Hi, we need a bench thermo shaker with exchangeable blocks, for hospital and university labs that extract DNA and run enzyme steps in small tubes. Today they carry racks between a heater, a cold block and a shaker. Plan on 2,000 a year. The first block holds 24 of the common 2 mL snap-cap tubes: round bottom, 10.8 mm body, 40 mm long, in wells 11.0 to 11.6 mm across.

Their protocols are written for a horizontal circle of 3 mm at 300 to 1,500 rpm. Fully loaded at top speed it mustn't walk or lift a foot. It should hold anything from 10 °C below the room to 90 °C, and warm the empty block by at least 5 °C a minute from room temperature. The heating and cooling must cut out by itself if the control or the cooling air fails. Users swap blocks by hand, without tools. A block may only go on one way round, has to stay put at full speed, and the machine must know which one is on, because each has its own speed limit. Someone pressing tubes home leans on the block with about 50 N.

Bench space is tight: 220 mm wide, 300 mm deep and 200 mm high with tubes in, and 9 kg at most so that one person can move it. It runs on 230 V through an ordinary IEC C14 lead, draws no more than 250 W, and has a nine-pin serial port. Spills and condensation must stay away from the electrics. People work it with gloves on and wipe it down with alcohol.

# The design

**What 1,500 rpm does to the platform**

A 3 mm circle is a throw of 1.5 mm. At 1,500 rpm (157 rad/s) the acceleration is 157² × 0.0015 = 37 m/s². With block, tubes, heating stack and carrier I arrive at 1.69 kg moving, so the platform pulls sideways with 62 N, 25 times a second. Its centre of mass lies about 120 mm above the bench. The loaded block alone, about 0.55 kg, needs 20 N to follow.

**Main choices**

| Question | Chosen | Weighed against | Why the other loses |
|---|---|---|---|
| Guiding the orbit | three eccentric shafts in a triangle | two shafts | dead centre whenever both throws line up with the shafts |
| | | platform on spring rods | a 3 mm steel rod 60 mm long sees 3 × 210,000 × 3 × 1.5 / 60² = 790 MPa, reversed 90,000 times an hour |
| Staying on the bench | counterweights | mass alone | 62 N × 120 mm = 7.4 N m over feet 67 mm off centre needs 11.3 kg; the limit is 9 |
| Drive | motor beside the shafts, belt | motor under a shaft | its 32 mm would raise 178.5 mm to over 210; the limit is 200 |
| Temperature | Peltier modules | resistance heater | cannot go below room temperature |
| Holding the block | magnets and pins | its own weight | 5.4 N × 0.3 friction = 1.6 N, against 20 N |
| | | side latches | hooks to close each time, and to forget |

**One circle for every tube**

The shafts stand at (0, -32) and (±44, 16) mm about the orbit's centre. Each has an 8 mm pin, 1.5 mm off its axis, in a 608 bearing of the carrier. The belt drives one shaft and the carrier turns the other two. Pulleys of 20 and 40 mm bring 3,000 rpm at the motor down to 1,500.

The platform rocks because its mass lies about 40 mm above the pin bearings: 62 × 40 / 48 = 52 N on one pin, plus 6 N of weight. A hand pressing a tube home at a front corner adds 47 N, which makes 105 N. A spring on each shaft spreads its 608 and 626 bearings. At 13.1 N/mm and 9.2 mm of compression it gives 120 N, so the bearings keep their preload. A spring of 77 N would do for the rocking alone, but under the hand the preload would be lost above about 900 rpm. The stronger spring costs some friction, about 1 N mm at the motor.

**Balancing from below**

Each shaft carries a steel half disc of about 1,000 g mm opposite its pin. Three make 3,000 g mm against the platform's 1.69 kg × 1.5 mm = 2,535. The excess is deliberate, since the weights run at 65 mm, well under the platform. What tips the machine is 62 × 120 - 74 × 65 = 2.6 N m. Its weight resists with 7.3 kg × 9.81 × 67 mm = 4.8 N m. Toward a corner, one of four equally loaded feet lifts sooner, at 7.3 × 9.81 × 55 mm = 3.9 N m. The sideways remainder is 12 N.

The base is cast iron, about 2.8 kg. In aluminium the machine would resist with only 3.6 N m.

**A block that snaps on**

Four samarium-cobalt magnets in the contact plate pull steel keepers under the block across 0.2 mm, at an estimated 18 N each. With the weight that is 77 N, and at a friction of 0.3 it holds 23 N. Two 4 mm pins stand 4 mm proud; being off centre, they admit the block one way round only. A small magnet in the block lies over one of three Hall switches, which tells the controller the speed limit.

**Heat in both directions**

Block core and contact plate store about 0.56 kg × 900 = 500 J/K, so 5 °C a minute takes 42 W. Two 40 × 40 mm modules in series take 24 V × 5 A = 120 W. Below them a finned sink rides on the carrier. A fixed fan at the rear draws air along the fins through a duct.

Two bimetal cut-outs lie in series with the modules: 120 °C in the plate against a failed control, and 80 °C on the sink against a stalled fan. Neither opens if the control sticks on cooling, or if the fan stalls during heating, when the sink runs cold. A separate monitor of plate temperature and fan speed must then switch the modules off; it costs a second plate sensor, a relay and a fan with speed output. Still to be worked out are its circuit, which must act without the controller, the limits at which it trips, and the extra pins on the main board.

**Water over a moving gap**

The platform moves, so the deck cannot be sealed to it. A skirt hangs over a raised collar round the opening, overlapping it by 2.5 mm in height and clearing it by 2 mm at the end of the orbit. Inside the skirt the block stands in a well whose floor lies 1.5 mm below the contact face. An O-ring seals it to the plate, and a 4 mm pipe drains it under the machine.

**Pieces and processes**

| Pieces | Material | Process | What it asks |
|---|---|---|---|
| Housing | ABS V0 | injection moulding | draft, cored pillars |
| Top cover | PC-ABS V0 | injection moulding, milling | panel openings cut afterwards, square to the slope |
| Keys, knob | ABS | injection moulding | no undercuts |
| Duct | PC-ABS V0 | injection moulding | draft from both ends |
| Skirt, block shroud | PBT-GF30, for 100 °C | injection moulding | even walls |
| Overlay; pane; gasket | PET; PC; foam | steel-rule die | flat outlines |
| Chassis | galvanised steel DX51D | laser, one bend | holes clear of the bend |
| Base | cast iron | sand casting, milling | draft, stock on milled faces |
| Eccentric shafts | steel C45 | turning, milling, grinding | equal throws |
| Counterweights, motor plate | mild steel S235 | laser | weights' bores finished after cutting |
| Pulleys | aluminium 6061-T6 | turning | bore and rim in one chucking |
| Carrier | aluminium 6061-T6 | laser blank, milling | seats in one set-up |
| Heat sink | aluminium 6063-T6 | extrusion, sawing | top faced flat |
| Contact plate, block core | aluminium 6061-T6 | milling | flat faces, round inside corners |
| Keepers | free-cutting steel 11SMnPb30 | turning, nickel | spigot and disc from one bar |
| Preload springs | spring steel | coiling | closed ends |
| Drain pipe | stainless steel 304 | sawn tube | stock size |
| Three circuit boards | FR4 | etching, reflow | screw heads kept clear |

Bought: bearings, motor, belt, modules, magnets, pins, cut-outs, sensor, 24 V supply, fan, C14 inlet with fuse, mains switch, serial socket, display, key switches, encoder, feet, O-ring, plugs, foam tape, wiring and fasteners.

**Building it from the shafts up**

1. Press the 626 bearings into the base, then each shaft with its 608, clip and spring; fit the circlips.
2. Add motor, shaft pulley, belt and counterweights. The carrier slides onto the pins, and comes off the same way for a new belt.
3. Build sink, gasket, modules and contact plate as a stack and screw it to the carrier.
4. Fit supply, fan, duct and serial socket to the chassis, then the drive, mains inlet, switch and main board.
5. Bond pane and overlay to the cover, fit keys, panel board and knob, and screw on the housing.
6. Lower this shell over the chassis, then fit the skirt and set the block on.

**Check against the brief**

| Target | Verdict |
|---|---|
| 24 tubes, wells 11.0 to 11.6 mm | met: 24 wells of 11.2 mm |
| 3 mm circle | met: throw 1.5 mm on all three shafts |
| 300 to 1,500 rpm | top speed not shown yet: motor rated 3,200 rpm and 45 N mm, 3,000 rpm and about 41 N mm needed; torque to be measured, and a stronger motor fitted if it falls short; steady running at 300 to be tested |
| No walking, no lifted foot | no lifted foot: met by the sum above, 2.6 against 3.9 N m; walking: 12 N sideways on 72 N of weight needs a friction of 0.17, grip of the feet to be tested |
| 10 °C below room to 90 °C | to be tested; designed for 15 below to 100 °C |
| 5 °C a minute | to be tested; 42 W needed, 120 W electrical available |
| Cuts out by itself | two cut-outs in series, to be tested; missed for stuck cooling and for a fan stalled in heating |
| Block changed without tools | met when tipped at an edge, with roughly half of 77 N; straight up, the 77 N would lift the 72 N machine too; warmth of the shroud at 90 °C to be measured |
| Block stays put | 23 N against 20 N; to be tested |
| One way round; recognised | one way round met by the off-centre pins; reading the code magnet to be tested |
| 50 N on the block | met by sums for a corner well at top speed: 47 + 6 + 52 = 105 N (hand, weight and rocking) at the front shaft and 62 + 38 = 100 N at a rear one, both under the 120 N preload |
| 220 × 300 × 200 mm | met: 200 × 264 × 178.5 mm with tubes |
| 9 kg | met: 7.3 kg |
| 250 W, C14, nine-pin serial | met: at most 24 V × 6 A = 144 W behind the supply, so under 200 W from the mains even at 75 % efficiency; both connectors on the rear wall |
| Spills and condensation | drips are shed and drained, to be tested; missed for a splash from the side |
| Gloves, alcohol | both to be tested; keys of 9.5 mm at 20.8 mm pitch, knob of 21 mm |
| 2,000 a year | not shown yet; tooling and assembly time to be costed |

Weak spots, of which I accept only the platform's stopping place:

- The block's grip has only 15 % in hand, and rests on an assumed friction and an estimated pull. The pins back it up. Friction and pull must be measured, and the magnets enlarged if the grip falls short.
- The gap under the skirt is open to a splash from the side, which can wet the 230 V supply. A hood must cover the supply and the mains terminals without choking their air; a splash test must show whether the 24 V parts need one too. Still to be worked out are the hood's openings for the mains wires, which rise from the supply to inlet and switch, and the air in the 9.5 mm between supply and fan.
- The drain empties onto the bench. A shallow tray must catch what may be samples.
- The platform stops anywhere on its circle, so a robot could not find the tubes.
- A warm carrier grows more than the iron base and bends the shafts slightly; the side load on the bearings needs a long run at full cooling, when the sink is hottest.

The model that follows doesn't yet have the monitor, the hood or the tray; its release waits for all three.

design.py (build123d, millimetres) builds the pieces and their assembly, and ends with product, the parts list, where each made piece names the folder of its shop programs. Its other words: bodies: what moves as one, the first standing still; joins: how the copies of a body hold; joints: a tree, each at 0 in the pose drawn; stops: copies that meet at the end of a range; loops: pins that close a linkage; couples: gears, screws, belts and cables; followers: pushed along until they touch; springs: their two ends; order: each copy with the way it comes from, and how far; show: about six seconds of the product at work; tube: a soft hose that may be pinched shut; yearly: how many are made in a year; spec: the ratings, loads, sizes and flows of such a product; harnesses: wires and cables with their ends, holds and runs, cut to length. Part 1 of 3:

FILE: design.py
"""Thermo shaker with an exchangeable block for 24 tubes of 2 mL."""
from functools import cache
from math import atan2, cos, radians, sin, sqrt, tan

from build123d import *


# Housing and top cover
WIDTH, FRONT, REAR, HEM_Z, DECK_Z = 200, -131, 133, 5, 136
WALL, DRAFT, FRONT_DRAFT, CORNER_R, BOW_R = 3, 1.5, 0.7, 26, 1000
NOSE_Y, NOSE_R = -35, 320  # ahead of here the sides curve in
SLOPE, KNEE_Z, KNEE_BLEND = 52, 69.5, 3.5
SEAM_Z, SEAM_CURVE = 131, [(-39, 131), (-78, 96), (-135, 63)]
AXIS_Y = 23.5  # middle of the orbit
DISH, DISH_R, DISH_DEPTH = (166, 170), 20, 2.5
OPENING, COLLAR_H, COLLAR_T = (116, 90), 4.5, 1.7  # under the skirt
NOTCH_W, NOTCH_Z = 148, 119  # for the rear wall of the chassis
LIP_T, LIP_H, LIP_PLAY = 1.4, 2, 0.2  # the housing's lip stands inside the cover's rim all round
POST_X, CUP_Z, TAP_PILOT = 83.5, 120, 3.3
PILLARS = [(s * POST_X, y) for y in (-70, 86) for s in (-1, 1)]
CUPS = [(s * x, y, z) for x, y, z in ((77, -95, 76), (POST_X, -25, CUP_Z), (POST_X, 106, CUP_Z)) for s in (-1, 1)]
STAYS = [(s * 54, 118) for s in (-1, 1)]  # back the rear wall when the mains plug is pushed in

# Panel: x across, y up the slope, z out of it
KNEE_Y = FRONT + (KNEE_Z - HEM_Z) * tan(radians(FRONT_DRAFT))
UP, OUT = Vector(0, cos(radians(SLOPE)), sin(radians(SLOPE))), Vector(0, -sin(radians(SLOPE)), cos(radians(SLOPE)))
PANEL = Plane(Vector(0, KNEE_Y, KNEE_Z) + UP * 42.5, x_dir=(1, 0, 0), z_dir=OUT)
PANEL_R = BOW_R / sin(radians(SLOPE))
OVERLAY_TOP, OVERLAY_BOTTOM, OVERLAY_H, OVERLAY_SAG, OVERLAY_T, RECESS = 145, 139, 75, 1.5, 0.25, 1
LCD_AT, WINDOW, LCD = (1, 9), (59, 32), (65, 38, 8.5)
PANE, PANE_T = (75, 46), 0.75  # bonded in a rebate under the overlay, it shuts the display's opening
KEY_D, KEY_PITCH, KEY_STROKE, KEY_PLAY = 9.5, 20.8, 0.3, 0.4  # the play under the cover keeps tolerances from pressing a switch
KEYS = [(-45.5 + i * KEY_PITCH, -25) for i in range(4)]
KNOB_AT, KNOB_D, KNOB_H, KNOB_Z, KNOB_RIBS, KNOB_STROKE = (48.5, -20), 21, 10.5, 0, 36, 0.5
ENCODER_SHAFT = (6, 20)
DETENTS, DETENT_TURN, DETENT_Z, BALL_D = 20, 45, 3.25, 1.5  # the encoder's ball lies toward a corner of its case
STAR, STAR_Z, STAR_H = (3.5, 3.15), 2.5, 2  # wheel on the encoder's shaft: radii of crests and roots
DETENT_SPRING, DETENT_SPRING_L = (0.25, 1.5, 5, 3.3), 2.5  # wire, outside, active coils, free length; fitted length
DOME, DOME_Z, DOME_PRELOAD = (10, 0.09, 0.3), 0.8, 0.05  # of the encoder's push switch: across, thickness, rise
PCB, PANEL_BOARD, PANEL_SEAT, PANEL_BOARD_Z = 1.6, (134, 72), -5, -11
LCD_OPENING, KEY_HOLE, KNOB_HOLE, PANEL_PILOT = (66.4, 39.4), 9.8, 8, (1.75, 7)
PANEL_SCREWS = [(-35, -31), (6.5, -31), (57, -31), (-55, 26), (55, 26)]  # from behind, into bosses
PANEL_NETS = ["+5V", "GND", "KEYS", "ENC_A", "ENC_B", "ENC_SW", "LCD_CS", "LCD_CLK", "LCD_DATA"]

# Chassis and what stands on it
FOOT_H, SHEET, BEND_R = 7, 1.5, 1.5
FLOOR_Z = FOOT_H + SHEET
BACK_Y, BACK_W, BACK_Z = 126, 156, 122
VENT_W, VENT_PITCH = 4, 7
FAN_AT, FAN, FAN_HOLES = (0, 88), (60, 25), 50
DUCT_L, DUCT_WALL, DUCT_FLANGE, DUCT_THROAT, DUCT_BOSS = 25, 2, (64, 60), 54, (8, 13)  # it ends 1.5 behind the sink's orbit
DUCT_MOUTH, DUCT_MOUTH_Y, DUCT_LUG = (117, 34), 13, (37, -10)  # the lug takes the tie of the live wire
INLET_AT, INLET, SWITCH_AT, SWITCH = (54, 72), (27, 31), (54, 104), (19, 13)
INLET_DEPTH, INLET_TABS, SWITCH_DEPTH, SWITCH_TABS = 19, [(-7, 2), (7, 2), (0, -9)], 12, [(-4, 0), (4, 0)]
ROCKER_Z, ROCKER_THROW = 1, 20  # its pivot, off the wall
ROCKER_STEM, ROCKER_SEAT, ROCKER_PLUNGER = (3.8, 8.7), 1.5, (2.4, 3.6)  # the stem's end and the spring's seat are measured from the pivot
ROCKER_SPRING = (0.35, 2.4, 8, 6.7)  # wire, outside, active coils, free length
BLADE, BLADE_TILT, BLADE_DROP = (10, 4, 0.5), 15, 9.6  # the contact blade's middle lies so far under the pivot
SERIAL_AT, SERIAL_HOLES, STUD_AT, BOND_AT = (-52, 80), 25, (66, 38), (-53, -69)
SUPPLY_AT, SUPPLY, SUPPLY_HOLES = (-4, 92), (103, 62, 40), (95.25, 44.45)  # holes of the 2 x 4 inch format
SUPPLY_STEP, EARTH_TAB = 18, (46.5, -5)
MAIN_AT, MAIN_BOARD, MAIN_HOLES, STANDOFF_H = (0, -101), (116, 46), (108, 38), 10

# Drive
THROW = 1.5  # an orbit of 3
CRANKS = [(0, -32), (-44, 16), (44, 16)]  # about the middle of the orbit
RAIL_X, RAIL_W, RAIL_Y, SLAB_Y, SLAB_H, BASE_H, BOSS_D = 67, 14, (-102, 110), (-29, 59), 22, 35.5, 32
FEET = [(s * RAIL_X, y) for y in (-92, 100) for s in (-1, 1)]
BASE_SCREWS = [(s * RAIL_X, y) for y in (-20, 30) for s in (-1, 1)]
BASE_TOP = FLOOR_Z + BASE_H
BIG, SMALL = (8, 22, 7), (6, 19, 6)  # bearings 608 and 626: bore, outside, width
PRESS, WARM_PRESS = 0.007, 0.02  # interference: journal k5 and iron seats N7; the carrier's seats P7, still tight at 95 C
SLIP = 0.015  # the 626 floats on its journal, and the carrier lifts off the pins for a new belt
PRELOAD = (1.5, 10.2, 6, 24.5)  # wire, outside, active coils, free length: 120 N on each crank, more than the 105 of rocking, weight and a hand
SEAT_DEPTH, SEAT_LEAD, GROOVE_D, GROOVE_W = 10, 0.5, 23, 1.1  # groove for a circlip DIN 472 22
LOW_RELIEF, LOW_SHOULDER = 19.4, 16  # bores above and below the 626's seat
BEARING_Z, LOW_BEARING_Z = BASE_TOP - SEAT_DEPTH, 12
CARRIER_Z, CARRIER_T, CARRIER_ARM = 73, 12, (-30, -70)
PIN_BEARING_Z = CARRIER_Z + SEAT_DEPTH - BIG[2]
JOURNAL_Z, PIN_Z = LOW_BEARING_Z - BEARING_Z, PIN_BEARING_Z - BEARING_Z  # along the eccentric shaft
NECK_D, SHOULDER_D, CLIP_GROOVE, PIN_COLLAR, PIN_H, PIN_TAP = 7, 12, (6, 0.75), (10.5, 4), 6.7, 9  # groove for a clip DIN 6799 6
SHOULDER_Z = BIG[2] + 3.5  # the shoulder stands out of the base, so that the lugs of the circlip DIN 472 22 pass it
NECK_Z = JOURNAL_Z + SMALL[2] + 1
PRELOAD_Z, PRELOAD_L = LOW_BEARING_Z + SMALL[2], -JOURNAL_Z - SMALL[2] - 0.7  # from the 626 to the clip
HUB_BORE, HUB_D, HUB_FIT, FLAT_X, FLAT_W = 14, 24, 0.05, 6, 4.4
WEIGHT_Z, WEIGHT_T, WEIGHT_R = 59, 12, 26  # three of 1000 g mm: 1.2 times the loaded platform of 1.69 kg, as they run below it
PULLEY_Z, PULLEY_D, PULLEY_W, PULLEY_HUB_H, PINION_D, PINION_BORE = 52, 40, 6, 7, 20, 5  # 3000 rpm at the motor give 1500
PINION_FLANGE, PINION_HUB_D, CROWN = (23, 1), 16, 0.2
FLATS_Z = [PULLEY_Z - PULLEY_HUB_H / 2, WEIGHT_Z + WEIGHT_T / 2]  # narrow, so that the set screws also fix the height
BELT_W, BELT_T = 5, 0.6
MOTOR_Y, MOTOR, MOTOR_HOLES, MOTOR_PLATE_T = -54, (42, 32), 22, 3
MOTOR_POSTS, BASE_TAP = [(s * 35, -41) for s in (-1, 1)], 12
TIE_MOUNTS = [(-RAIL_X, 66), (-RAIL_X, -50)]
LOOP_TIE = (-36, -9)  # on the motor plate: the fixed end of the platform's wire loop

# Block and skirt, about the middle of the platform
WELL_PITCH, WELL_COUNT, WELL_D, WELL_R, WELL_FLOOR = (17.5, 19.6), (6, 4), 11.2, 5, 2  # tube 2 hole
WELL_BREAK = 0.2  # the core's chamfer meets the shroud's hole, which has the lead-in; no ledge keeps a spill
CONTACT_Z, CORE, CORE_R = 135.5, (101, 73, 29.5), 4
SHROUD_Z, SHROUD_LOW, SHROUD_TOP, SHROUD_STEP, SHROUD_H, SHROUD_WALL = 146, (110, 84), (105.5, 79.5), 13, 21.5, 2
SKIRT, SKIRT_R, SKIRT_RIM, SKIRT_H, SKIRT_WALL = (133, 105), 13, 6.5, 10, 2.2
MAGNETS = [(i * 2 * WELL_PITCH[0], j * WELL_PITCH[1]) for i in (-1, 1) for j in (-1, 1)]
PIN_D, PIN_L, PIN_SEAT, PIN_HOLE = 4, 10, (3.9, 6), 5  # short and tapered, so that the block tips off over any edge
PINS = [(-2 * WELL_PITCH[0], 0), (WELL_PITCH[0], 0)]  # off centre, so that the block goes on one way only
SHROUD_SCREWS = [(0, j * WELL_PITCH[1]) for j in (-1, 1)]
MAGNET, KEEPER, AIR_GAP = (12, 5), (16, 3), 0.1  # 18 N each, poles alternating: at a friction of 0.3 they hold 23 N of the orbit's 20
SPIGOT, SPIGOT_PRESS = (6, 5), 0.03  # of a keeper
CODE_MAGNET, CODE_AT, SHROUD_BOSS = (6, 4), (0, 32), 8

# Thermal stack
PLATE, PLATE_R, PELTIER, GASKET_D, GASKET_T = (98, 60, 10), 14, (40, 3.6), 50, 5
PLATE_Z = CONTACT_Z - PLATE[2]
SINK_Z, SINK_TOP = CARRIER_Z + CARRIER_T, PLATE_Z - PELTIER[1]
SINK, SINK_BASE, SINK_LEG, SINK_FOOT, FINS, FIN_PITCH = (120, 96), 7, 3, (11, 4), 15, 7.2
PELTIER_X, LEAD_X, LEAD_Y = 3.5 * FIN_PITCH, 14, -PLATE[1] / 2 - 3  # leads and sensor end outside the foam strip
CLAMPS = [(i * PELTIER_X, j * 24) for i in (-1, 1) for j in (-1, 1)]
SKIRT_SCREWS = [(i * 6.5 * FIN_PITCH, j * 32.5) for i in (-1, 1) for j in (-1, 1)]
SINK_SCREWS = [(i * (SINK[0] + SINK_FOOT[0]) / 2, y) for i in (-1, 1) for y in (-10, 28)]
CUT_OUT, SENSOR, SENSOR_AT, CLAMP_BORE = (7, 15, 3.5), (3, 20), (-12, 3.5), (7.5, 6.5)
CUT_OUT_LEADS, SINK_CUT_OUT, STRIP = 3, (-55.5, 8), (9, 2)
WELL_Z, WELL_T, SEAL_GAP = -1.5, 3, 0.35  # floor of the skirt's well, from the contact face
WELL_PLAY, WELL_MOUTH, FLARE_Z = 0.6, 3, 4  # round the core: the flared mouth leads the block in and lets it tip out
DRAIN_AT, DRAIN, DRAIN_HOLE = (4.5 * FIN_PITCH, -35), (4, 0.3, 127), 10  # from the well, between two fins and through base and floor
SEAL_D, SEAL_Z, SEAL_GROOVE = 1.5, WELL_Z - 1.4, (2, 0.8)  # the cord is squeezed by 23 %
PLATE_PLUG, SKIRT_PLUG = (8.5, 1.5), (7.2, 3)  # close the screws' holes, squeezed by 12 %
CODE_BOARD, CODE_BOARD_Y, SPACER_H = (72, 13), 39, 4
CODE_SCREWS = [(i * PELTIER_X, 0) for i in (-1, 1)]
SINK_TAPS = CLAMPS + SKIRT_SCREWS + [(x, CODE_BOARD_Y + y) for x, y in CODE_SCREWS]

SHEAR_MODULUS = 81500  # of spring wire, MPa
UPWARD = (Align.CENTER, Align.CENTER, Align.MIN)
DOWNWARD = (Align.CENTER, Align.CENTER, Align.MAX)


def level(z):
    return Plane.XY.offset(z)


def turned(*profile):
    """A solid of revolution about z, from points (radius, z)."""
    with BuildPart() as part:
        with BuildSketch(Plane.XZ):
            Polygon(*profile, align=None)
        revolve(axis=Axis.Z)
    return part.part


def pad(size, radius, z, height, taper=0, at=(0, 0)):
    """A rounded rectangle at z, drawn up (or down) with draft."""
    with BuildPart() as part:
        with BuildSketch(level(z)), Locations(at):
            RectangleRounded(*size[:2], radius)
        extrude(amount=height, taper=taper)
    return part.part


def grown(size, by):
    return size[0] + 2 * by, size[1] + 2 * by


def grid(at, pitch, count=(2, 2)):
    return [(at[0] + p.position.X, at[1] + p.position.Y) for p in GridLocations(*pitch, *count).local_locations]


WELLS = grid((0, 0), WELL_PITCH, WELL_COUNT)
TIE_HOLES = grid(CARRIER_ARM, (10, 0), (2, 1))  # for the tie that holds the platform's wires
SHAFTS = [(x, AXIS_Y + y) for x, y in CRANKS]
OUTFALL = (DRAIN_AT[0], AXIS_Y + DRAIN_AT[1])
# Inside the mains switch: z of STEM runs from the pivot to the centre of the plunger's nose, which stands on the blade
STEM = Rot(0, 180 + ROCKER_THROW / 2, 0)
PLUNGER_REACH = (BLADE_DROP * cos(radians(BLADE_TILT)) - ROCKER_PLUNGER[0] / 2) / cos(radians(BLADE_TILT + ROCKER_THROW / 2))
ROCKER_SPRING_L = PLUNGER_REACH + ROCKER_PLUNGER[0] / 2 - ROCKER_PLUNGER[1] - ROCKER_SEAT
PLUNGER_LIFT = PLUNGER_REACH + ROCKER_PLUNGER[0] / 2 - BLADE_DROP
BLADE_FALL = BLADE[0] / 2 * tan(radians(BLADE_TILT))
# Inside the encoder: z of DETENT runs from the shaft's axis to the ball, which lies on both flanks of a notch
DETENT = Pos(Z=DETENT_Z) * Rot(Z=DETENT_TURN) * Rot(0, 90, 0)
FLANK = atan2(STAR[0] * cos(radians(180 / DETENTS)) - STAR[1], STAR[0] * sin(radians(180 / DETENTS)))
BALL_REACH = STAR[1] + BALL_D / 2 / cos(FLANK)
BALL_LIFT = STAR[0] + BALL_D / 2 - BALL_REACH
DETENT_SEAT = BALL_REACH + sqrt(BALL_D**2 - (DETENT_SPRING[1] - 2 * DETENT_SPRING[0]) ** 2) / 2


# ---------------------------------------------------------------- housing and panel
def outline(z, inset):
    """Plan of the casing at height z. Above the knee the bowed front lies back along the slope."""
    lean = (z - HEM_Z) * tan(radians(DRAFT)) + inset
    rise = z - KNEE_Z + inset / 3
    rise = max(rise, 0) if abs(rise) >= KNEE_BLEND else (rise + KNEE_BLEND) ** 2 / (4 * KNEE_BLEND)
    front = FRONT + inset + (z - HEM_Z - rise) * tan(radians(FRONT_DRAFT)) + rise / tan(radians(SLOPE))
    half, rear = WIDTH / 2 - lean, REAR - lean
    x = half - (NOSE_Y - front) ** 2 / (2 * NOSE_R)
    y = front + x**2 / (2 * BOW_R)
    with BuildSketch(level(z)) as plan:
        with BuildLine():
            Polyline((-half, NOSE_Y), (-half, rear), (half, rear), (half, NOSE_Y))
            for s in (-1, 1):
                TangentArc((s * half, NOSE_Y), (s * x, y), tangent=(0, -1))
            ThreePointArc((x, y), (0, front), (-x, y))
        make_face()
        fillet([v for v in plan.vertices() if abs(v.Y - NOSE_Y) > 1], CORNER_R - lean)
    return plan.sketch


@cache
def casing(inset=0):
    """The body of housing and cover, or with an inset the room inside it."""
    knee = KNEE_Z - inset / 3
    with BuildPart() as body:
        loft([outline(z, inset) for z in (HEM_Z - inset, knee - KNEE_BLEND)], ruled=True)
        loft([outline(z, inset) for z in (knee - KNEE_BLEND, knee, knee + KNEE_BLEND)])
        loft([outline(z, inset) for z in (knee + KNEE_BLEND, DECK_Z - inset)], ruled=True)
    return body.part


def below_seam(reach=200):
    with BuildPart() as part:
        with BuildSketch(Plane.YZ):
            with BuildLine():
                ThreePointArc(*SEAM_CURVE)
                Polyline(SEAM_CURVE[2], (-reach, SEAM_CURVE[2][1]), (-reach, HEM_Z - 1), (reach, HEM_Z - 1), (reach, SEAM_Z), SEAM_CURVE[0])
            make_face()
        extrude(amount=reach, both=True)
    return part.part


def within_lip(inset, rise):
    """All that lies inset inside the casing, up to rise over the seam."""
    return casing(inset) & Pos(0, -rise, rise) * below_seam()


def panel_bow(depth):
    """All that lies more than depth behind the bowed panel."""
    with BuildPart() as part:
        with BuildSketch(Plane.XZ):
            with BuildLine():
                arc = RadiusArc((-WIDTH / 2, -depth - WIDTH**2 / 8 / PANEL_R), (WIDTH / 2, -depth - WIDTH**2 / 8 / PANEL_R), PANEL_R)
                Polyline(arc @ 1, (WIDTH / 2, -300), (-WIDTH / 2, -300), arc @ 0)
            make_face()
        extrude(amount=60, both=True)
    return part.part


def overlay_outline(margin=0):
    top, bottom, y = OVERLAY_TOP / 2 + margin, OVERLAY_BOTTOM / 2 + margin, OVERLAY_H / 2 + margin
    with BuildSketch() as sketch:
        with BuildLine():
            ThreePointArc((-bottom, -y), (0, -y - OVERLAY_SAG), (bottom, -y))
            Line((bottom, -y), (top, y))
            ThreePointArc((top, y), (0, y - OVERLAY_SAG), (-top, y))
            Line((-top, y), (-bottom, -y))
        make_face()
        fillet(sketch.vertices(), 3 + margin)
    return sketch.sketch


def pillar_bore(more=0):
    return turned((0, FLOOR_Z + 15), (4.4 + more, FLOOR_Z + 15), (5.5 + more, DECK_Z), (0, DECK_Z))


def cup_bore(more=0):
    return turned((0, 0), (4.6 + more, 0), (4.9 + more, 16), (0, 16))


@cache
def make_housing():
    pillar = turned((0, FLOOR_Z), (4.3, FLOOR_Z), (4.5, FLOOR_Z + 12.5), (6.4, FLOOR_Z + 12.5), (7.5, DECK_Z), (0, DECK_Z))
    cup = turned((0, -WALL), (6.6, -WALL), (6.9, 16), (0, 16))
    with BuildPart() as posts:
        for places, post, rib_h in ((PILLARS, pillar, 60), (CUPS, cup, 14)):
            for x, y, *_ in places:
                top = SEAM_Z + 1 + min(y - SEAM_CURVE[0][0], 0) * 0.8
                with BuildSketch(level(top)), Locations((x * 1.1, y)):
                    Rectangle(16, 2.3)
                extrude(amount=-rib_h, taper=0.55)
            with Locations(places):
                add(post)
        add(below_seam(), mode=Mode.INTERSECT)
    with BuildPart() as housing:
        add(casing())
        add(below_seam(), mode=Mode.INTERSECT)
        add(within_lip(WALL - LIP_T, LIP_H - LIP_PLAY))
        add(casing(WALL) - posts.part, mode=Mode.SUBTRACT)
        with BuildSketch(Plane.XZ.offset(-REAR - 1)) as notch:
            Trapezoid(NOTCH_W, NOTCH_Z, 89, align=(Align.CENTER, Align.MIN))
            fillet(notch.vertices().group_by(Axis.Y)[-1], 3)
        extrude(amount=12, mode=Mode.SUBTRACT)
        with Locations(PILLARS):
            add(pillar_bore(), mode=Mode.SUBTRACT)
            with Locations((0, 0, FLOOR_Z)):
                Cone(TAP_PILOT / 2 + 0.08, TAP_PILOT / 2 - 0.08, 16, align=UPWARD, mode=Mode.SUBTRACT)
        with Locations(CUPS):
            add(cup_bore(), mode=Mode.SUBTRACT)
            Cylinder(2.3, 3 * WALL, mode=Mode.SUBTRACT)
    return housing.part


def panel_recess(sketch, depth):
    with BuildPart() as recess:
        extrude(sketch, amount=6, both=True)
        add(panel_bow(depth), mode=Mode.SUBTRACT)
        floor = recess.faces().sort_by(Axis.Z)[0]
        add(Solid.extrude(floor, (0, 4.2, 3)))  # its upper wall leans with the mould's pull
    return PANEL * recess.part


def panel_boss():
    """Its upper side leans with the mould's pull."""
    with BuildPart() as boss:
        with BuildSketch(level(PANEL_BOARD_Z)):
            Circle(2.2)
        with BuildSketch(level(-3.5)), Locations((0, 5)):
            SlotCenterToCenter(10, 4.55, rotation=90)
        loft()
    return boss.part


def cup_posts(radius, taper, inset):
    """From the cups' floors up to inset under the cover's skin."""
    with BuildPart() as posts:
        for x, y, z in CUPS:
            with BuildSketch(level(z)), Locations((x, y)):
                Circle(radius)
            extrude(amount=DECK_Z - z, taper=taper)
        add(casing(inset), mode=Mode.INTERSECT)
    return posts.part


@cache
def cover_moulding():
    dish_z, middle = DECK_Z - DISH_DEPTH, (0, AXIS_Y)
    with BuildPart() as room:
        add(casing(WALL))
        add(within_lip(WALL - LIP_T - LIP_PLAY, LIP_H))
        add(pad(grown(DISH, 1.5), DISH_R + 1.5, dish_z - WALL, 5, -20, middle), mode=Mode.SUBTRACT)
        add(PANEL * pad((PANEL_BOARD[0] - 10, PANEL_BOARD[1] - 3), 3, PANEL_SEAT, 2.5, -55), mode=Mode.SUBTRACT)  # flat seat behind the panel
    with BuildPart() as cover:
        add(casing())
        fillet(cover.edges().group_by(Axis.Z)[-1], 1)
        add(below_seam(), mode=Mode.SUBTRACT)
        add(room.part, mode=Mode.SUBTRACT)
        add(cup_posts(4.4, -0.6, 2))
        add(cup_posts(TAP_PILOT / 2, 0.6, 4), mode=Mode.SUBTRACT)
        for at in STAYS:
            for z, size in ((DECK_Z - 2, (2.2, 12.4)), (BACK_Z - 2, (1.9, 12)), (BACK_Z - 6, (1.8, 7))):
                with BuildSketch(level(z)), Locations(at):
                    Rectangle(*size)
            loft(ruled=True)
        add(pad(grown(DISH, -1), DISH_R - 1, dish_z, 4, -20, middle), mode=Mode.SUBTRACT)
        add(pad(grown(OPENING, COLLAR_T), 7 + COLLAR_T, dish_z, COLLAR_H, 1, middle))
        add(pad(OPENING, 7, dish_z + COLLAR_H, -10, -1, middle), mode=Mode.SUBTRACT)
        add(panel_recess(overlay_outline(0.3), RECESS), mode=Mode.SUBTRACT)
        add(panel_recess(pane_flat(0.3), RECESS + PANE_T), mode=Mode.SUBTRACT)
        with Locations(PANEL), Locations(PANEL_SCREWS):
            add(panel_boss())
    return cover.part


def make_top_cover():
    """Openings and pilot holes stand square to the panel, across the mould's pull, and are milled."""
    with BuildPart() as cover:
        add(cover_moulding())
        with BuildSketch(PANEL):
            with Locations(LCD_AT):
                RectangleRounded(*LCD_OPENING, 2)
            for places, d in ((KEYS, KEY_HOLE), ([KNOB_AT], KNOB_HOLE)):
                with Locations(places):
                    Circle(d / 2)
        extrude(amount=PANEL_SEAT - 1, mode=Mode.SUBTRACT)
        with Locations(PANEL.offset(PANEL_BOARD_Z)), Locations(PANEL_SCREWS):
            Cylinder(PANEL_PILOT[0] / 2, PANEL_PILOT[1], align=UPWARD, mode=Mode.SUBTRACT)
    return cover.part


def pane_flat(margin=0):
    with BuildSketch() as flat:
        with Locations((0, LCD_AT[1])):
            RectangleRounded(*grown(PANE, margin), 2 + margin)
    return flat.sketch


def overlay_flat():
    with BuildSketch() as flat:
        add(overlay_outline())
        with Locations(LCD_AT):
            RectangleRounded(*WINDOW, 1.5, mode=Mode.SUBTRACT)
        with Locations(KEYS):
            Circle(KEY_D / 2 + 0.25, mode=Mode.SUBTRACT)
        with Locations(KNOB_AT):
            Circle(5, mode=Mode.SUBTRACT)
    return flat.sketch


def bowed(flat, depth, thickness):
    """A film whose back lies depth behind the panel."""
    with BuildPart() as film:
        extrude(flat, amount=-6)
        add(panel_bow(depth - thickness), mode=Mode.INTERSECT)
        add(panel_bow(depth), mode=Mode.SUBTRACT)
    return film.part


def make_overlay():
    return bowed(overlay_flat(), RECESS, OVERLAY_T)


def make_pane():
    return bowed(pane_flat(), RECESS + PANE_T, PANE_T)


def make_key():
    """Its flange lies under z = 0, and its stem stands on the switch."""
    r, stem = KEY_D / 2, KEY_PLAY - 1
    with BuildPart() as key:
        with BuildSketch(Plane.XZ):
            with BuildLine():
                Polyline((0, stem), (1.4, stem), (1.5, 4.1), (r - 1.3, 3.7), (r - 1.2, -1), (r + 1.2, -1), (r + 1.2, 0), (r, 0), (r - 0.05, 4.9))
                TangentArc((0, 5.9), (r - 0.05, 4.9), tangent=(1, 0))
                Line((0, 5.9), (0, stem))
            make_face()
        revolve(axis=Axis.Z)
    return key.part


def make_knob():
    r = KNOB_D / 2
    with BuildPart() as knob:
        add(turned((r - 1.8, 0), (r, 0), (r - 0.5, KNOB_H - 0.4), (r - 0.9, KNOB_H), (r - 1.8, KNOB_H), (r - 2.2, KNOB_H - 0.5),
                   (0, KNOB_H - 0.5), (0, 2), (4.4, 2), (4.5, KNOB_H - 2.3), (r - 2.1, KNOB_H - 2.3)))
        Cone(ENCODER_SHAFT[0] / 2 - 0.03, ENCODER_SHAFT[0] / 2 - 0.12, PANEL_BOARD_Z + ENCODER_SHAFT[1] - KNOB_Z, align=UPWARD, mode=Mode.SUBTRACT)  # the knurl of a 6 mm shaft bites into it
        with PolarLocations(r + 0.3, KNOB_RIBS, 180 / KNOB_RIBS), Locations(Rot(0, -3, 0)):
            Cylinder(0.55, 3 * KNOB_H, mode=Mode.SUBTRACT)
    return knob.part


def circuit_board(size, holes, d=3.2, slots=()):
    with BuildPart() as board:
        with BuildSketch():
            RectangleRounded(*size, 2)
            with Locations(holes):
                Circle(d / 2, mode=Mode.SUBTRACT)
            for at in slots:
                with Locations(at):
                    SlotOverall(2.8, 1.5, mode=Mode.SUBTRACT)
        extrude(amount=PCB)
    return board.part


def make_panel_board():
    return circuit_board(PANEL_BOARD, PANEL_SCREWS, 2.5, grid(KNOB_AT, (0, 11.2), (1, 2)))  # slots for the encoder's lugs


def make_main_board():
    return circuit_board(MAIN_BOARD, grid((0, 0), MAIN_HOLES))


def make_code_board():
    return circuit_board(CODE_BOARD, CODE_SCREWS)


# ---------------------------------------------------------------- chassis and drive
def chassis_floor():
    with BuildSketch() as floor:
        add(outline(FLOOR_Z, WALL + 0.8).moved(Pos(0, 0, -FLOOR_Z)))
        with Locations((0, BACK_Y - SHEET - BEND_R)):
            Rectangle(WIDTH, 20, align=(Align.CENTER, Align.MIN), mode=Mode.SUBTRACT)
        for places, d in ((FEET + BASE_SCREWS, 4.5), (PILLARS, 5), (grid(SUPPLY_AT, SUPPLY_HOLES), 3.4), (grid(MAIN_AT, MAIN_HOLES), 4.2),
                          ([BOND_AT], 4), ([OUTFALL], DRAIN_HOLE)):
            with Locations(places):
                Circle(d / 2, mode=Mode.SUBTRACT)
        with Locations(grid(MAIN_AT, (VENT_PITCH, 0), (13, 1))):
            SlotOverall(40, VENT_W, rotation=90, mode=Mode.SUBTRACT)
        with Locations(grid((0, 0), (2 * POST_X + 2, VENT_PITCH), (2, 19))):
            SlotOverall(14, VENT_W, mode=Mode.SUBTRACT)
    return floor.sketch


def chassis_back():
    """The rear wall, in x and z."""
    with BuildSketch() as back:
        with Locations((0, FLOOR_Z + BEND_R)):
            Rectangle(BACK_W, BACK_Z - FLOOR_Z - BEND_R, align=(Align.CENTER, Align.MIN))
        fillet(back.vertices().group_by(Axis.Y)[-1], 4)
        for x, z in grid(FAN_AT, (VENT_PITCH, 0), (7, 1)):
            with Locations((x, z)):
                SlotOverall(2 * round(sqrt(28**2 - (x - FAN_AT[0]) ** 2)), 5, rotation=90, mode=Mode.SUBTRACT)
        with Locations(grid((-60, 50), (VENT_PITCH, 0), (4, 1))):  # beside the supply, which the air drawn in here cools
            SlotOverall(34, VENT_W, rotation=90, mode=Mode.SUBTRACT)
        for places, d in ((grid(FAN_AT, (FAN_HOLES,) * 2), 4.5), (grid(SERIAL_AT, (SERIAL_HOLES, 0), (2, 1)), 3.1), ([STUD_AT], 4)):
            with Locations(places):
                Circle(d / 2, mode=Mode.SUBTRACT)
        for at, size in ((INLET_AT, INLET), (SWITCH_AT, SWITCH), (SERIAL_AT, (19.6, 11.2))):
            with Locations(at):
                Rectangle(*grown(size, 0.1), mode=Mode.SUBTRACT)
    return back.sketch


def make_chassis():
    with BuildPart() as chassis:
        with BuildSketch(level(FOOT_H)):
            add(chassis_floor())
        extrude(amount=SHEET)
        with BuildSketch(Plane.XZ.offset(-BACK_Y)):
            add(chassis_back())
        extrude(amount=SHEET)
        with BuildSketch(Plane.YZ), Locations((BACK_Y - SHEET - BEND_R, FLOOR_Z + BEND_R)):
            Circle(BEND_R + SHEET)
            Circle(BEND_R, mode=Mode.SUBTRACT)
            Rectangle(9, 9, align=(Align.MIN, Align.MAX), mode=Mode.INTERSECT)
        extrude(amount=BACK_W / 2, both=True)
    return chassis.part


def duct_flare(wider=0, z=0, lean=-0.6):
    """From the flange to the mouth; lean is what its height gains on the way."""
    root, mouth = DUCT_FLANGE[0], DUCT_MOUTH[0]
    with BuildPart() as flare:
        for at, width, height in ((z, root + (mouth - root) * z / DUCT_L, 0), (DUCT_L, mouth, lean)):
            with BuildSketch(level(at)), Locations((0, DUCT_MOUTH_Y)):
                Rectangle(width + 2 * wider, DUCT_MOUTH[1] - 2.3 * z + height)
        loft(ruled=True)
    return flare.part


def duct_throat(wall=0):
    """Round, as the fan is; a ramp closes what lies under the fins."""
    r, length = DUCT_THROAT / 2 + wall, DUCT_L - DUCT_WALL + wall
    with BuildPart() as throat:
        Cone(r, r - 0.5, length, align=UPWARD)
        split(bisect_by=Plane((0, DUCT_MOUTH_Y - DUCT_MOUTH[1] / 2 + 2.3 - wall * 0.3, length), z_dir=(0, 1, -1.7)))
    return throat.part


@cache
def make_duct():
    """z = 0 lies on the fan, and z points to the sink. It also stands between the mains wires and the platform."""
    with BuildPart() as duct:
        with BuildSketch():
            Rectangle(*DUCT_FLANGE)
            with Locations(DUCT_LUG):
                RectangleRounded(13, 10, 1)
                Rectangle(3, 5, mode=Mode.SUBTRACT)
        extrude(amount=DUCT_WALL)
        add(duct_flare())
        add(duct_throat(DUCT_WALL))
        add(duct_flare(-1.45 * DUCT_WALL, DUCT_WALL, 0.6), mode=Mode.SUBTRACT)
        add(duct_throat(), mode=Mode.SUBTRACT)
        with GridLocations(FAN_HOLES, FAN_HOLES, 2, 2):
            Cone(DUCT_BOSS[0] / 2 + 0.15, DUCT_BOSS[0] / 2, DUCT_BOSS[1], align=UPWARD)
            Cone(TAP_PILOT / 2 + 0.08, TAP_PILOT / 2 - 0.08, DUCT_BOSS[1], align=UPWARD, mode=Mode.SUBTRACT)
    return duct.part


def base_casting(stock=0):
    """An H of two rails and a slab, with three bosses and two motor posts; stock lies on the faces that are milled."""
    with BuildPart() as casting:
        with BuildSketch(level(-stock)) as plan:
            with Locations((0, sum(SLAB_Y) / 2)):
                Rectangle(2 * RAIL_X, SLAB_Y[1] - SLAB_Y[0])
            with Locations(grid((0, sum(RAIL_Y) / 2), (2 * RAIL_X, 0), (2, 1))):
                Rectangle(RAIL_W, RAIL_Y[1] - RAIL_Y[0])
            for x, y in MOTOR_POSTS:
                with Locations((x * 1.3, y + 6)):
                    Rectangle(40, 32)
            fillet(plan.vertices(), 5)
        extrude(amount=SLAB_H + stock, taper=1.5)
        for places, d in ((SHAFTS, BOSS_D), (MOTOR_POSTS, 13)):
            with Locations(places):
                add(turned((0, 1), (d / 2 + 0.5, 1), (d / 2 - stock / 40 - 0.4, BASE_H + stock), (0, BASE_H + stock)))
        slab = casting.faces().filter_by(Plane.XY).sort_by(Axis.Z)[1]
        fillet([wire.edge() for wire in slab.inner_wires()], 2)
    return casting.part


def bearing_seat(press, through):
    """For a 608 and its circlip, from z = 0 down."""
    r, groove = (BIG[1] - press) / 2, BIG[2] - SEAT_DEPTH
    return turned((0, 0), (r + SEAT_LEAD, 0), (r, -SEAT_LEAD), (r, groove + GROOVE_W), (GROOVE_D / 2, groove + GROOVE_W), (GROOVE_D / 2, groove), (r, groove),
                  (r, -SEAT_DEPTH), (through / 2, -SEAT_DEPTH), (through / 2, -BASE_H), (0, -BASE_H))


def make_base():
    low = BASE_TOP - LOW_BEARING_Z
    with BuildPart() as base:
        add(base_casting())
        with Locations(level(BASE_H)):
            with Locations(SHAFTS):
                add(bearing_seat(PRESS, LOW_SHOULDER), mode=Mode.SUBTRACT)
                CounterBoreHole((SMALL[1] - PRESS) / 2, LOW_RELIEF / 2, low - SMALL[2], low)
            with Locations(MOTOR_POSTS):
                Hole(2, BASE_TAP)
            with Locations(OUTFALL):
                Hole(DRAIN_HOLE / 2)
        with Locations(FEET + BASE_SCREWS):
            Cylinder(2, BASE_TAP, align=UPWARD, mode=Mode.SUBTRACT)
    return base.part


def make_eccentric_shaft():
    """z = 0 is the underside of its 608."""
    big, small, pin, body = (BIG[0] + PRESS) / 2, (SMALL[0] - SLIP) / 2, (BIG[0] - SLIP) / 2, (HUB_BORE - HUB_FIT) / 2
    with BuildPart() as shaft:
        add(turned((0, JOURNAL_Z - 1), (2.5, JOURNAL_Z - 1), (small, JOURNAL_Z - 0.5), (small, NECK_Z), (NECK_D / 2, NECK_Z),
                   (NECK_D / 2, -CLIP_GROOVE[1]), (CLIP_GROOVE[0] / 2, -CLIP_GROOVE[1]), (CLIP_GROOVE[0] / 2, 0), (big, 0), (big, BIG[2]), (SHOULDER_D / 2, BIG[2]),
                   (SHOULDER_D / 2, SHOULDER_Z), (body, SHOULDER_Z + 1), (body, PIN_Z - PIN_COLLAR[1]), (0, PIN_Z - PIN_COLLAR[1])))
        with Locations((THROW, 0, PIN_Z)):
            add(turned((0, -PIN_COLLAR[1]), (PIN_COLLAR[0] / 2, -PIN_COLLAR[1]), (PIN_COLLAR[0] / 2, 0), (pin, 0), (pin, PIN_H - 0.4), (3.6, PIN_H), (0, PIN_H)))
            with Locations((0, 0, PIN_H)):
                Hole(2, PIN_TAP)
        with Locations([(FLAT_X, 0, z - BEARING_Z) for z in FLATS_Z]):
            Box(5, HUB_BORE, FLAT_W, align=(Align.MIN, Align.CENTER, Align.CENTER), mode=Mode.SUBTRACT)
    return shaft.part


def make_preload_spring():
    return coil(PRELOAD, PRELOAD_L)


def weight_outline():
    with BuildSketch() as sketch:
        Circle(WEIGHT_R)
        Rectangle(WEIGHT_R, 2 * WEIGHT_R, align=(Align.MAX, Align.CENTER), mode=Mode.INTERSECT)
        Circle(HUB_D / 2)
        fillet([v for v in sketch.vertices() if abs(v.X) < 0.01], 2)
    return sketch.sketch


def make_counterweight():
    with BuildPart() as weight:
        extrude(weight_outline(), amount=WEIGHT_T)
        Hole(HUB_BORE / 2)
        with Locations(Plane.YZ), Locations((0, WEIGHT_T / 2)):
            Cylinder(2, HUB_D, align=UPWARD, mode=Mode.SUBTRACT)
    return weight.part


def make_shaft_pulley():
    r, hub = PULLEY_D / 2, -PULLEY_HUB_H
    with BuildPart() as pulley:
        with BuildSketch(Plane.XZ):
            with BuildLine():
                crown = ThreePointArc((r - CROWN, 0), (r, PULLEY_W / 2), (r - CROWN, PULLEY_W))
                Polyline(crown @ 1, (HUB_BORE / 2, PULLEY_W), (HUB_BORE / 2, hub), (HUB_D / 2 - 0.3, hub), (HUB_D / 2, hub + 0.3), (HUB_D / 2, 0), crown @ 0)
            make_face()
        revolve(axis=Axis.Z)
        with Locations(Plane.YZ), Locations((0, hub / 2)):
            Cylinder(2, HUB_D, align=UPWARD, mode=Mode.SUBTRACT)
    return pulley.part


def make_motor_pulley():
    r, rim, t, hub = PINION_D / 2, PINION_FLANGE[0] / 2, PINION_FLANGE[1], PINION_HUB_D / 2
    top = PULLEY_W + t + PULLEY_HUB_H
    with BuildPart() as pulley:
        add(turned((PINION_BORE / 2, -t), (rim, -t), (rim, 0), (r, 0), (r, PULLEY_W), (rim, PULLEY_W), (rim, PULLEY_W + t),
                   (hub, PULLEY_W + t), (hub, top - 0.3), (hub - 0.3, top), (PINION_BORE / 2, top)))
        with Locations(Plane.YZ), Locations((0, top - PULLEY_HUB_H / 2)):
            Cylinder(2, HUB_D, align=UPWARD, mode=Mode.SUBTRACT)
    return pulley.part


def motor_plate_flat():
    posts = [(x, y - MOTOR_Y) for x, y in MOTOR_POSTS]
    with BuildSketch() as flat:
        Polygon((-43, -20), (20, -20), (43, 3), (43, 23), (-43, 23), align=None)
        fillet(flat.vertices(), 4)
        Circle(8.25, mode=Mode.SUBTRACT)
        with GridLocations(MOTOR_HOLES, MOTOR_HOLES, 2, 2):
            Circle(1.7, mode=Mode.SUBTRACT)
        with Locations(grid(LOOP_TIE, (0, 10), (1, 2))):
            Circle(2, mode=Mode.SUBTRACT)
        with Locations(posts):  # slots, to tension the belt
            SlotCenterToCenter(4, 4.5, rotation=90, mode=Mode.SUBTRACT)
    return flat.sketch


def make_motor_plate():
    with BuildPart() as plate:
        extrude(motor_plate_flat(), amount=MOTOR_PLATE_T)
    return plate.part


def carrier_outline():
    x, y = CARRIER_ARM
    half = SINK[0] / 2 + SINK_FOOT[0]
    with BuildSketch() as sketch:
        Polygon((-half, 35), (-half, -17), (x - 10, -30), (x - 10, y - 8), (x + 10, y - 8), (x + 10, -50), (14, -50), (36, -17), (half, -17), (half, 35), align=None)
        fillet(sketch.vertices(), 5)
    return sketch.sketch


def make_carrier():
    with BuildPart() as carrier:
        extrude(carrier_outline(), amount=CARRIER_T, dir=(0, 0, 1))
        with Locations(CRANKS):
            add(bearing_seat(WARM_PRESS, SMALL[1]), rotation=(180, 0, 0), mode=Mode.SUBTRACT)
        with Locations(SINK_SCREWS + TIE_HOLES):
            Hole(2)
    return carrier.part


# ---------------------------------------------------------------- platform
def sink_section():
    half, top = SINK[0] / 2, SINK_TOP - SINK_Z
    root = top - SINK_BASE
    leg = [(half - SINK_LEG, root), (half - SINK_LEG, 0), (half + SINK_FOOT[0], 0), (half + SINK_FOOT[0], SINK_FOOT[1]), (half, SINK_FOOT[1]), (half, top)]
    fins = [(x + dx, z) for x, _ in grid((0, 0), (FIN_PITCH, 0), (FINS, 1)) for dx, z in ((-1.2, root), (-0.75, 3.5), (0.75, 3.5), (1.2, root))]
    return fins + leg + [(-x, z) for x, z in reversed(leg)]


def make_heat_sink():
    with BuildPart() as sink:
        with BuildSketch(Plane.XZ):
            Polygon(*sink_section(), align=None)
        extrude(amount=SINK[1] / 2, both=True)
        with Locations(level(SINK_TOP - SINK_Z)), Locations(SINK_TAPS):
            Hole(1.5, SINK_BASE + 1)
        with Locations(*SINK_SCREWS, DRAIN_AT):
            Hole(2.25)
    return sink.part


def gasket_flat():
    """Its windows open toward the front, where the modules' leads leave."""
    window, screw_y = PELTIER[0] + 0.4, CLAMPS[-1][1]
    with BuildSketch() as flat:
        RectangleRounded(*PLATE[:2], PLATE_R)
        with Locations((0, PLATE[1] / 2)):
            Rectangle(2 * PLATE[0], GASKET_D, align=(Align.CENTER, Align.MAX), mode=Mode.INTERSECT)
        with Locations(grid((0, window / 2), (2 * PELTIER_X, 0), (2, 1))):
            Rectangle(window, GASKET_D, align=(Align.CENTER, Align.MAX), mode=Mode.SUBTRACT)
            Rectangle(6, 2 * (screw_y + 2) - window, mode=Mode.SUBTRACT)
    return flat.sketch


def make_gasket():
    with BuildPart() as gasket:
        extrude(gasket_flat(), amount=GASKET_T)
    return gasket.part


def make_contact_plate():
    with BuildPart() as plate:
        add(pad(PLATE, PLATE_R, 0, PLATE[2]))
        chamfer(plate.edges().group_by(Axis.Z)[-1], 0.3)
        with Locations(level(PLATE[2])):
            with Locations(CLAMPS):
                CounterBoreHole(2.1, CLAMP_BORE[0] / 2, CLAMP_BORE[1])
            with Locations(MAGNETS):
                Hole(MAGNET[0] / 2 + 0.05, MAGNET[1] + AIR_GAP)
            with Locations(PINS):
                Hole(PIN_SEAT[0] / 2, PIN_SEAT[1])
        with BuildSketch(level(PLATE[2] + SEAL_Z)):
            RectangleRounded(*grown(PLATE, 1), PLATE_R + 1)
            RectangleRounded(*grown(PLATE, -SEAL_GROOVE[1]), PLATE_R - SEAL_GROOVE[1], mode=Mode.SUBTRACT)
        extrude(amount=SEAL_GROOVE[0] / 2, both=True, mode=Mode.SUBTRACT)
        add(pad((CUT_OUT[0] + 0.2, 2 * CUT_OUT[1] + 6), 2.5, 0, CUT_OUT[2], at=(0, -PLATE[1] / 2)), mode=Mode.SUBTRACT)
        with Locations(Plane.XZ.offset(PLATE[1] / 2)), Locations(SENSOR_AT):
            Hole(SENSOR[0] / 2 + 0.05, SENSOR[1] - 2)
    return plate.part


def skirt_body(inset):
    rows = ((0, SKIRT, SKIRT_R), (SKIRT_RIM - inset * 0.8, grown(SKIRT, -0.2), SKIRT_R - 0.2), (SKIRT_H - inset, grown(SHROUD_LOW, 1 + inset), 8 + inset))
    with BuildPart() as body:
        for z, size, radius in rows:
            with BuildSketch(level(z)):
                RectangleRounded(*grown(size, -inset), radius - inset)
        loft(ruled=True)
    return body.part


def skirt_well(wall=0, floor=0):
    with BuildPart() as well:
        for z, play in ((WELL_Z - floor, WELL_PLAY), (FLARE_Z, WELL_PLAY + 0.1), (SKIRT_H, WELL_MOUTH)):
            with BuildSketch(level(z)):
                RectangleRounded(*grown(CORE, play + wall), CORE_R + play + wall)
        loft(ruled=True)
    return well.part


@cache
def make_skirt():
    """z = 0 is the contact face; the block's core stands in its well."""
    floor, foot, socket, r = WELL_Z, SINK_TOP - CONTACT_Z, WELL_Z - 7, DRAIN[0] / 2
    with BuildPart() as skirt:
        add(skirt_body(0))
        fillet(skirt.edges().filter_by_position(Axis.Z, SKIRT_RIM - 0.1, SKIRT_RIM + 0.1), 1)
        add(skirt_body(SKIRT_WALL), mode=Mode.SUBTRACT)
        add(skirt_well(2, WELL_T))
        with Locations(SKIRT_SCREWS):
            add(turned((0, foot), (4.6, foot), (4.8, floor - 1), (0, floor - 1)))
        with Locations(DRAIN_AT):
            add(turned((0, socket), (r + 1.4, socket), (r + 1.5, floor - 1), (0, floor - 1)))
            add(turned((0, socket), (r + 0.09, socket), (r + 0.02, floor - 1), (r - DRAIN[1], floor - 1), (r - DRAIN[1], floor), (0, floor)), mode=Mode.SUBTRACT)
        add(skirt_well(), mode=Mode.SUBTRACT)
        add(pad(grown(PLATE, SEAL_GAP), PLATE_R + SEAL_GAP, floor, -WELL_T), mode=Mode.SUBTRACT)
        add(pad(grown(PLATE, SEAL_GAP), PLATE_R + SEAL_GAP, floor - WELL_T + 0.7, -1, -35), mode=Mode.SUBTRACT)  # lead-in for the seal
        with Locations(SKIRT_SCREWS):
            add(turned((0, foot), (1.7, foot), (1.7, foot + 2), (3, foot + 2), (3.2, floor), (0, floor)), mode=Mode.SUBTRACT)
    return skirt.part


def make_drain_pipe():
    d, wall, length = DRAIN
    return ring(d - 2 * wall, d, length)

def make_block_core():
    r, top, spigot = WELL_D / 2, CORE[2], AIR_GAP + KEEPER[1] + SPIGOT[1]
    with BuildPart() as well:
        with BuildSketch(Plane.XZ) as profile:
            Polygon((0, WELL_FLOOR), (r, WELL_FLOOR), (r, top - WELL_BREAK), (r + WELL_BREAK, top), (0, top), align=None)
            fillet(profile.vertices().group_by(Axis.Y)[0].sort_by(Axis.X)[-1], WELL_R)
        revolve(axis=Axis.Z)
    with BuildPart() as core:
        add(pad(CORE, CORE_R, 0, top))
        with Locations(WELLS):
            add(well.part, mode=Mode.SUBTRACT)
        with Locations(level(top)), Locations(SHROUD_SCREWS):
            CounterBoreHole(1.7, 3.5, SHROUD_BOSS + 0.2)
        for places, d, depth in ((SHROUD_SCREWS, 6.5, top - SHROUD_BOSS - 2.2), (MAGNETS, KEEPER[0] + 0.2, KEEPER[1] + AIR_GAP),
                                 (MAGNETS, SPIGOT[0], spigot + 0.5), (MAGNETS, SPIGOT[0] - 0.2, spigot + 1),
                                 (PINS, PIN_D + 0.2, PIN_HOLE), ([CODE_AT], CODE_MAGNET[0] + 0.1, CODE_MAGNET[1] + AIR_GAP)):
            with Locations(places):
                Cylinder(d / 2, depth, align=UPWARD, mode=Mode.SUBTRACT)
        with Locations(PINS):
            Cone(3, 2, 1, align=UPWARD, mode=Mode.SUBTRACT)
    return core.part


@cache
def make_block_shroud():
    under, r = CONTACT_Z + CORE[2] - SHROUD_Z, WELL_D / 2 + WELL_BREAK
    with BuildPart() as shroud:
        add(pad(SHROUD_LOW, 7, 0, SHROUD_STEP, 1))
        add(pad(SHROUD_TOP, 5.5, SHROUD_STEP, SHROUD_H - SHROUD_STEP, 1))
        fillet(shroud.edges().group_by(Axis.Z)[-1], 1.2)
        fillet(shroud.faces().filter_by(Plane.XY).sort_by(Axis.Z)[1].outer_wire().edges(), 0.8)
        add(pad(grown(SHROUD_LOW, -SHROUD_WALL), 5, 0, SHROUD_STEP - SHROUD_WALL, 1), mode=Mode.SUBTRACT)
        add(pad(grown(SHROUD_TOP, -SHROUD_WALL + 0.2), 3.7, 0, under, 0.55), mode=Mode.SUBTRACT)
        with Locations(level(under)):
            with Locations(WELLS):
                add(turned((0, 0), (r, 0), (r, 2), (r + 0.5, 2.5), (0, 2.5)), mode=Mode.SUBTRACT)
            with Locations(SHROUD_SCREWS):
                add(turned((1.2, -SHROUD_BOSS), (3, -SHROUD_BOSS), (3.1, 0), (1.2, 0)))
        with Locations(level(SHROUD_STEP + 2.5)):  # pips that hold a lid
            with GridLocations(SHROUD_TOP[0] - 1.6, 36, 2, 2):
                Cylinder(0.95, 2, rotation=(90, 0, 0))
            with GridLocations(52, SHROUD_TOP[1] - 1.6, 2, 2):
                Cylinder(0.95, 7, rotation=(0, 90, 0))
    return shroud.part


def make_keeper():
    """z = 0 faces the magnet."""
    (d, t), r, top = KEEPER, (SPIGOT[0] + SPIGOT_PRESS) / 2, KEEPER[1] + SPIGOT[1]
    return turned((0, 0), (d / 2, 0), (d / 2, t), (r, t), (r, top - 0.8), (r - 0.3, top), (0, top))


# ---------------------------------------------------------------- bought parts
def ring(bore, outside, height):
    return turned((bore / 2, 0), (outside / 2, 0), (outside / 2, height), (bore / 2, height))


def coil(spring, length):
    wire, outside = spring[:2]
    return ring(outside - 2 * wire, outside, length)


def pan_screw(d, length, head_d, head_h):
    return turned((0, -length), (d * 0.38, -length), (d / 2, d * 0.12 - length), (d / 2, 0), (head_d / 2, 0), (head_d / 2, head_h * 0.45), (head_d * 0.3, head_h), (0, head_h))


def nut(d, flats, height):
    with BuildPart() as part:
        with BuildSketch():
            RegularPolygon(flats / 2, 6, major_radius=False)
            Circle(d / 2, mode=Mode.SUBTRACT)
        extrude(amount=height)
    return part.part


def make_circlip():
    with BuildPart() as clip:
        with BuildSketch():
            Circle(GROOVE_D / 2)
            with Locations((0.5, 0)):
                Circle(9.4, mode=Mode.SUBTRACT)
            Rectangle(GROOVE_D, 6, align=(Align.MIN, Align.CENTER), mode=Mode.SUBTRACT)
        extrude(amount=1)
    return clip.part


def make_e_clip():
    with BuildPart() as clip:
        add(ring(6, 12, 0.7))
        Box(12, 5.2, 2, align=(Align.MIN, Align.CENTER, Align.CENTER), mode=Mode.SUBTRACT)
    return clip.part


def make_plate_seal():
    """An O-ring, as it lies in the plate's groove."""
    out = SEAL_D / 2 - SEAL_GROOVE[1]
    path = RectangleRounded(*grown(PLATE, out), PLATE_R + out).wire()
    with BuildPart() as seal:
        with BuildSketch(Plane(path @ 0, z_dir=path % 0)):
            Circle(SEAL_D / 2)
        sweep(path=path)
    return seal.part


def make_belt():
    span = SHAFTS[0][1] - MOTOR_Y
    lean = (PULLEY_D - PINION_D) / 2 / span
    with BuildPart() as belt:
        for more, mode in ((BELT_T, Mode.ADD), (0, Mode.SUBTRACT)):
            big, small = PULLEY_D / 2 + more, PINION_D / 2 + more
            a, b = Vector(big * sqrt(1 - lean**2), span - big * lean), Vector(small * sqrt(1 - lean**2), -small * lean)
            with BuildSketch():
                with BuildLine():
                    ThreePointArc(a, (0, span + big), (-a.X, a.Y))
                    Line((-a.X, a.Y), (-b.X, b.Y))
                    ThreePointArc((-b.X, b.Y), (0, -small), b)
                    Line(b, a)
                make_face()
            extrude(amount=BELT_W, mode=mode)
    return belt.part


def make_motor():
    with BuildPart() as motor:
        Cylinder(MOTOR[0] / 2, MOTOR[1], align=DOWNWARD)
        Cylinder(8, 2, align=UPWARD)
        Hole(PINION_BORE / 2 + 0.03, 20)
        with GridLocations(MOTOR_HOLES, MOTOR_HOLES, 2, 2):
            Hole(1.5, 6)
    return motor.part


def make_motor_shaft():
    with BuildPart() as shaft:
        Cylinder(PINION_BORE / 2 - 0.01, 19.95, align=DOWNWARD)
        Cylinder(PINION_BORE / 2 - 0.01, 22, align=UPWARD)
        with Locations((2, 0, 10)):
            Box(1, PINION_BORE, 12, align=(Align.MIN, Align.CENTER, Align.MIN), mode=Mode.SUBTRACT)
    return shaft.part


def make_supply():
    with BuildPart() as supply:
        Box(*SUPPLY[:2], SUPPLY_STEP, align=UPWARD)
        Box(SUPPLY[0] - 24, *SUPPLY[1:], align=UPWARD)
        with GridLocations(*SUPPLY_HOLES, 2, 2):
            Cylinder(1.5, 6, align=UPWARD, mode=Mode.SUBTRACT)
        with Locations((*EARTH_TAB, SUPPLY_STEP)):
            Box(0.8, 6.3, 8, align=UPWARD)
    return supply.part


def make_fan():
    """It draws air in by the slots in floor and wall, along the sink's fins and through the duct, and blows it out at the rear."""
    with BuildPart() as fan:
        with BuildSketch():
            RectangleRounded(FAN[0], FAN[0], 4)
            Circle(FAN[0] / 2 - 1.5, mode=Mode.SUBTRACT)
            Circle(13)
            with GridLocations(FAN_HOLES, FAN_HOLES, 2, 2):
                Circle(2.15, mode=Mode.SUBTRACT)
        extrude(amount=-FAN[1])
        with Locations(level(-FAN[1] / 2)), PolarLocations(20.5, 7):
            Box(17, 18, 1, rotation=(50, 0, 0))
    return fan.part


def snap_in(size, depth, tabs, turn=0):
    """A panel fitting: its flange lies on z = 0, two barbed arms catch behind the sheet, and tabs of 4.8 stand on its back."""
    x = size[0] / 2
    with BuildPart() as body:
        Box(*grown(size, 1.5), 2, align=UPWARD)
        Box(size[0] - 4, size[1], depth, align=DOWNWARD)
        with BuildSketch(Plane.XZ):
            Polygon((x - 0.8, 0), (x, 0), (x, -SHEET), (x + 0.6, -SHEET), (x - 0.3, -9), (x - 2, -10), (x - 2, -9), (x - 0.8, -8), align=None)
            mirror(about=Plane.YZ)
        extrude(amount=3, both=True)
    with BuildPart() as fitting:
        add(body.part, rotation=(0, 0, turn))
        with Locations(level(-depth)), Locations(tabs):
            Box(0.8, 4.8, 7, align=DOWNWARD)
    return fitting.part


def make_inlet():
    """IEC 60320 C14, with a drawer for a fuse 5 x 20."""
    with BuildPart() as inlet:
        add(snap_in(INLET[::-1], INLET_DEPTH, INLET_TABS, 90))
        with BuildSketch(level(2)):
            Polygon((-12, 12), (-12, 1), (-7, -4), (7, -4), (12, 1), (12, 12), align=None)
        extrude(amount=-18, mode=Mode.SUBTRACT)
        for x, y, length in ((-7, 6, 14), (7, 6, 14), (0, 2, 17)):
            with Locations((x, y, -16)):
                Box(2, 4, length, align=UPWARD)
        with Locations((0, -10.5, 2)):
            Box(22, 8, 1, align=UPWARD)
    return inlet.part
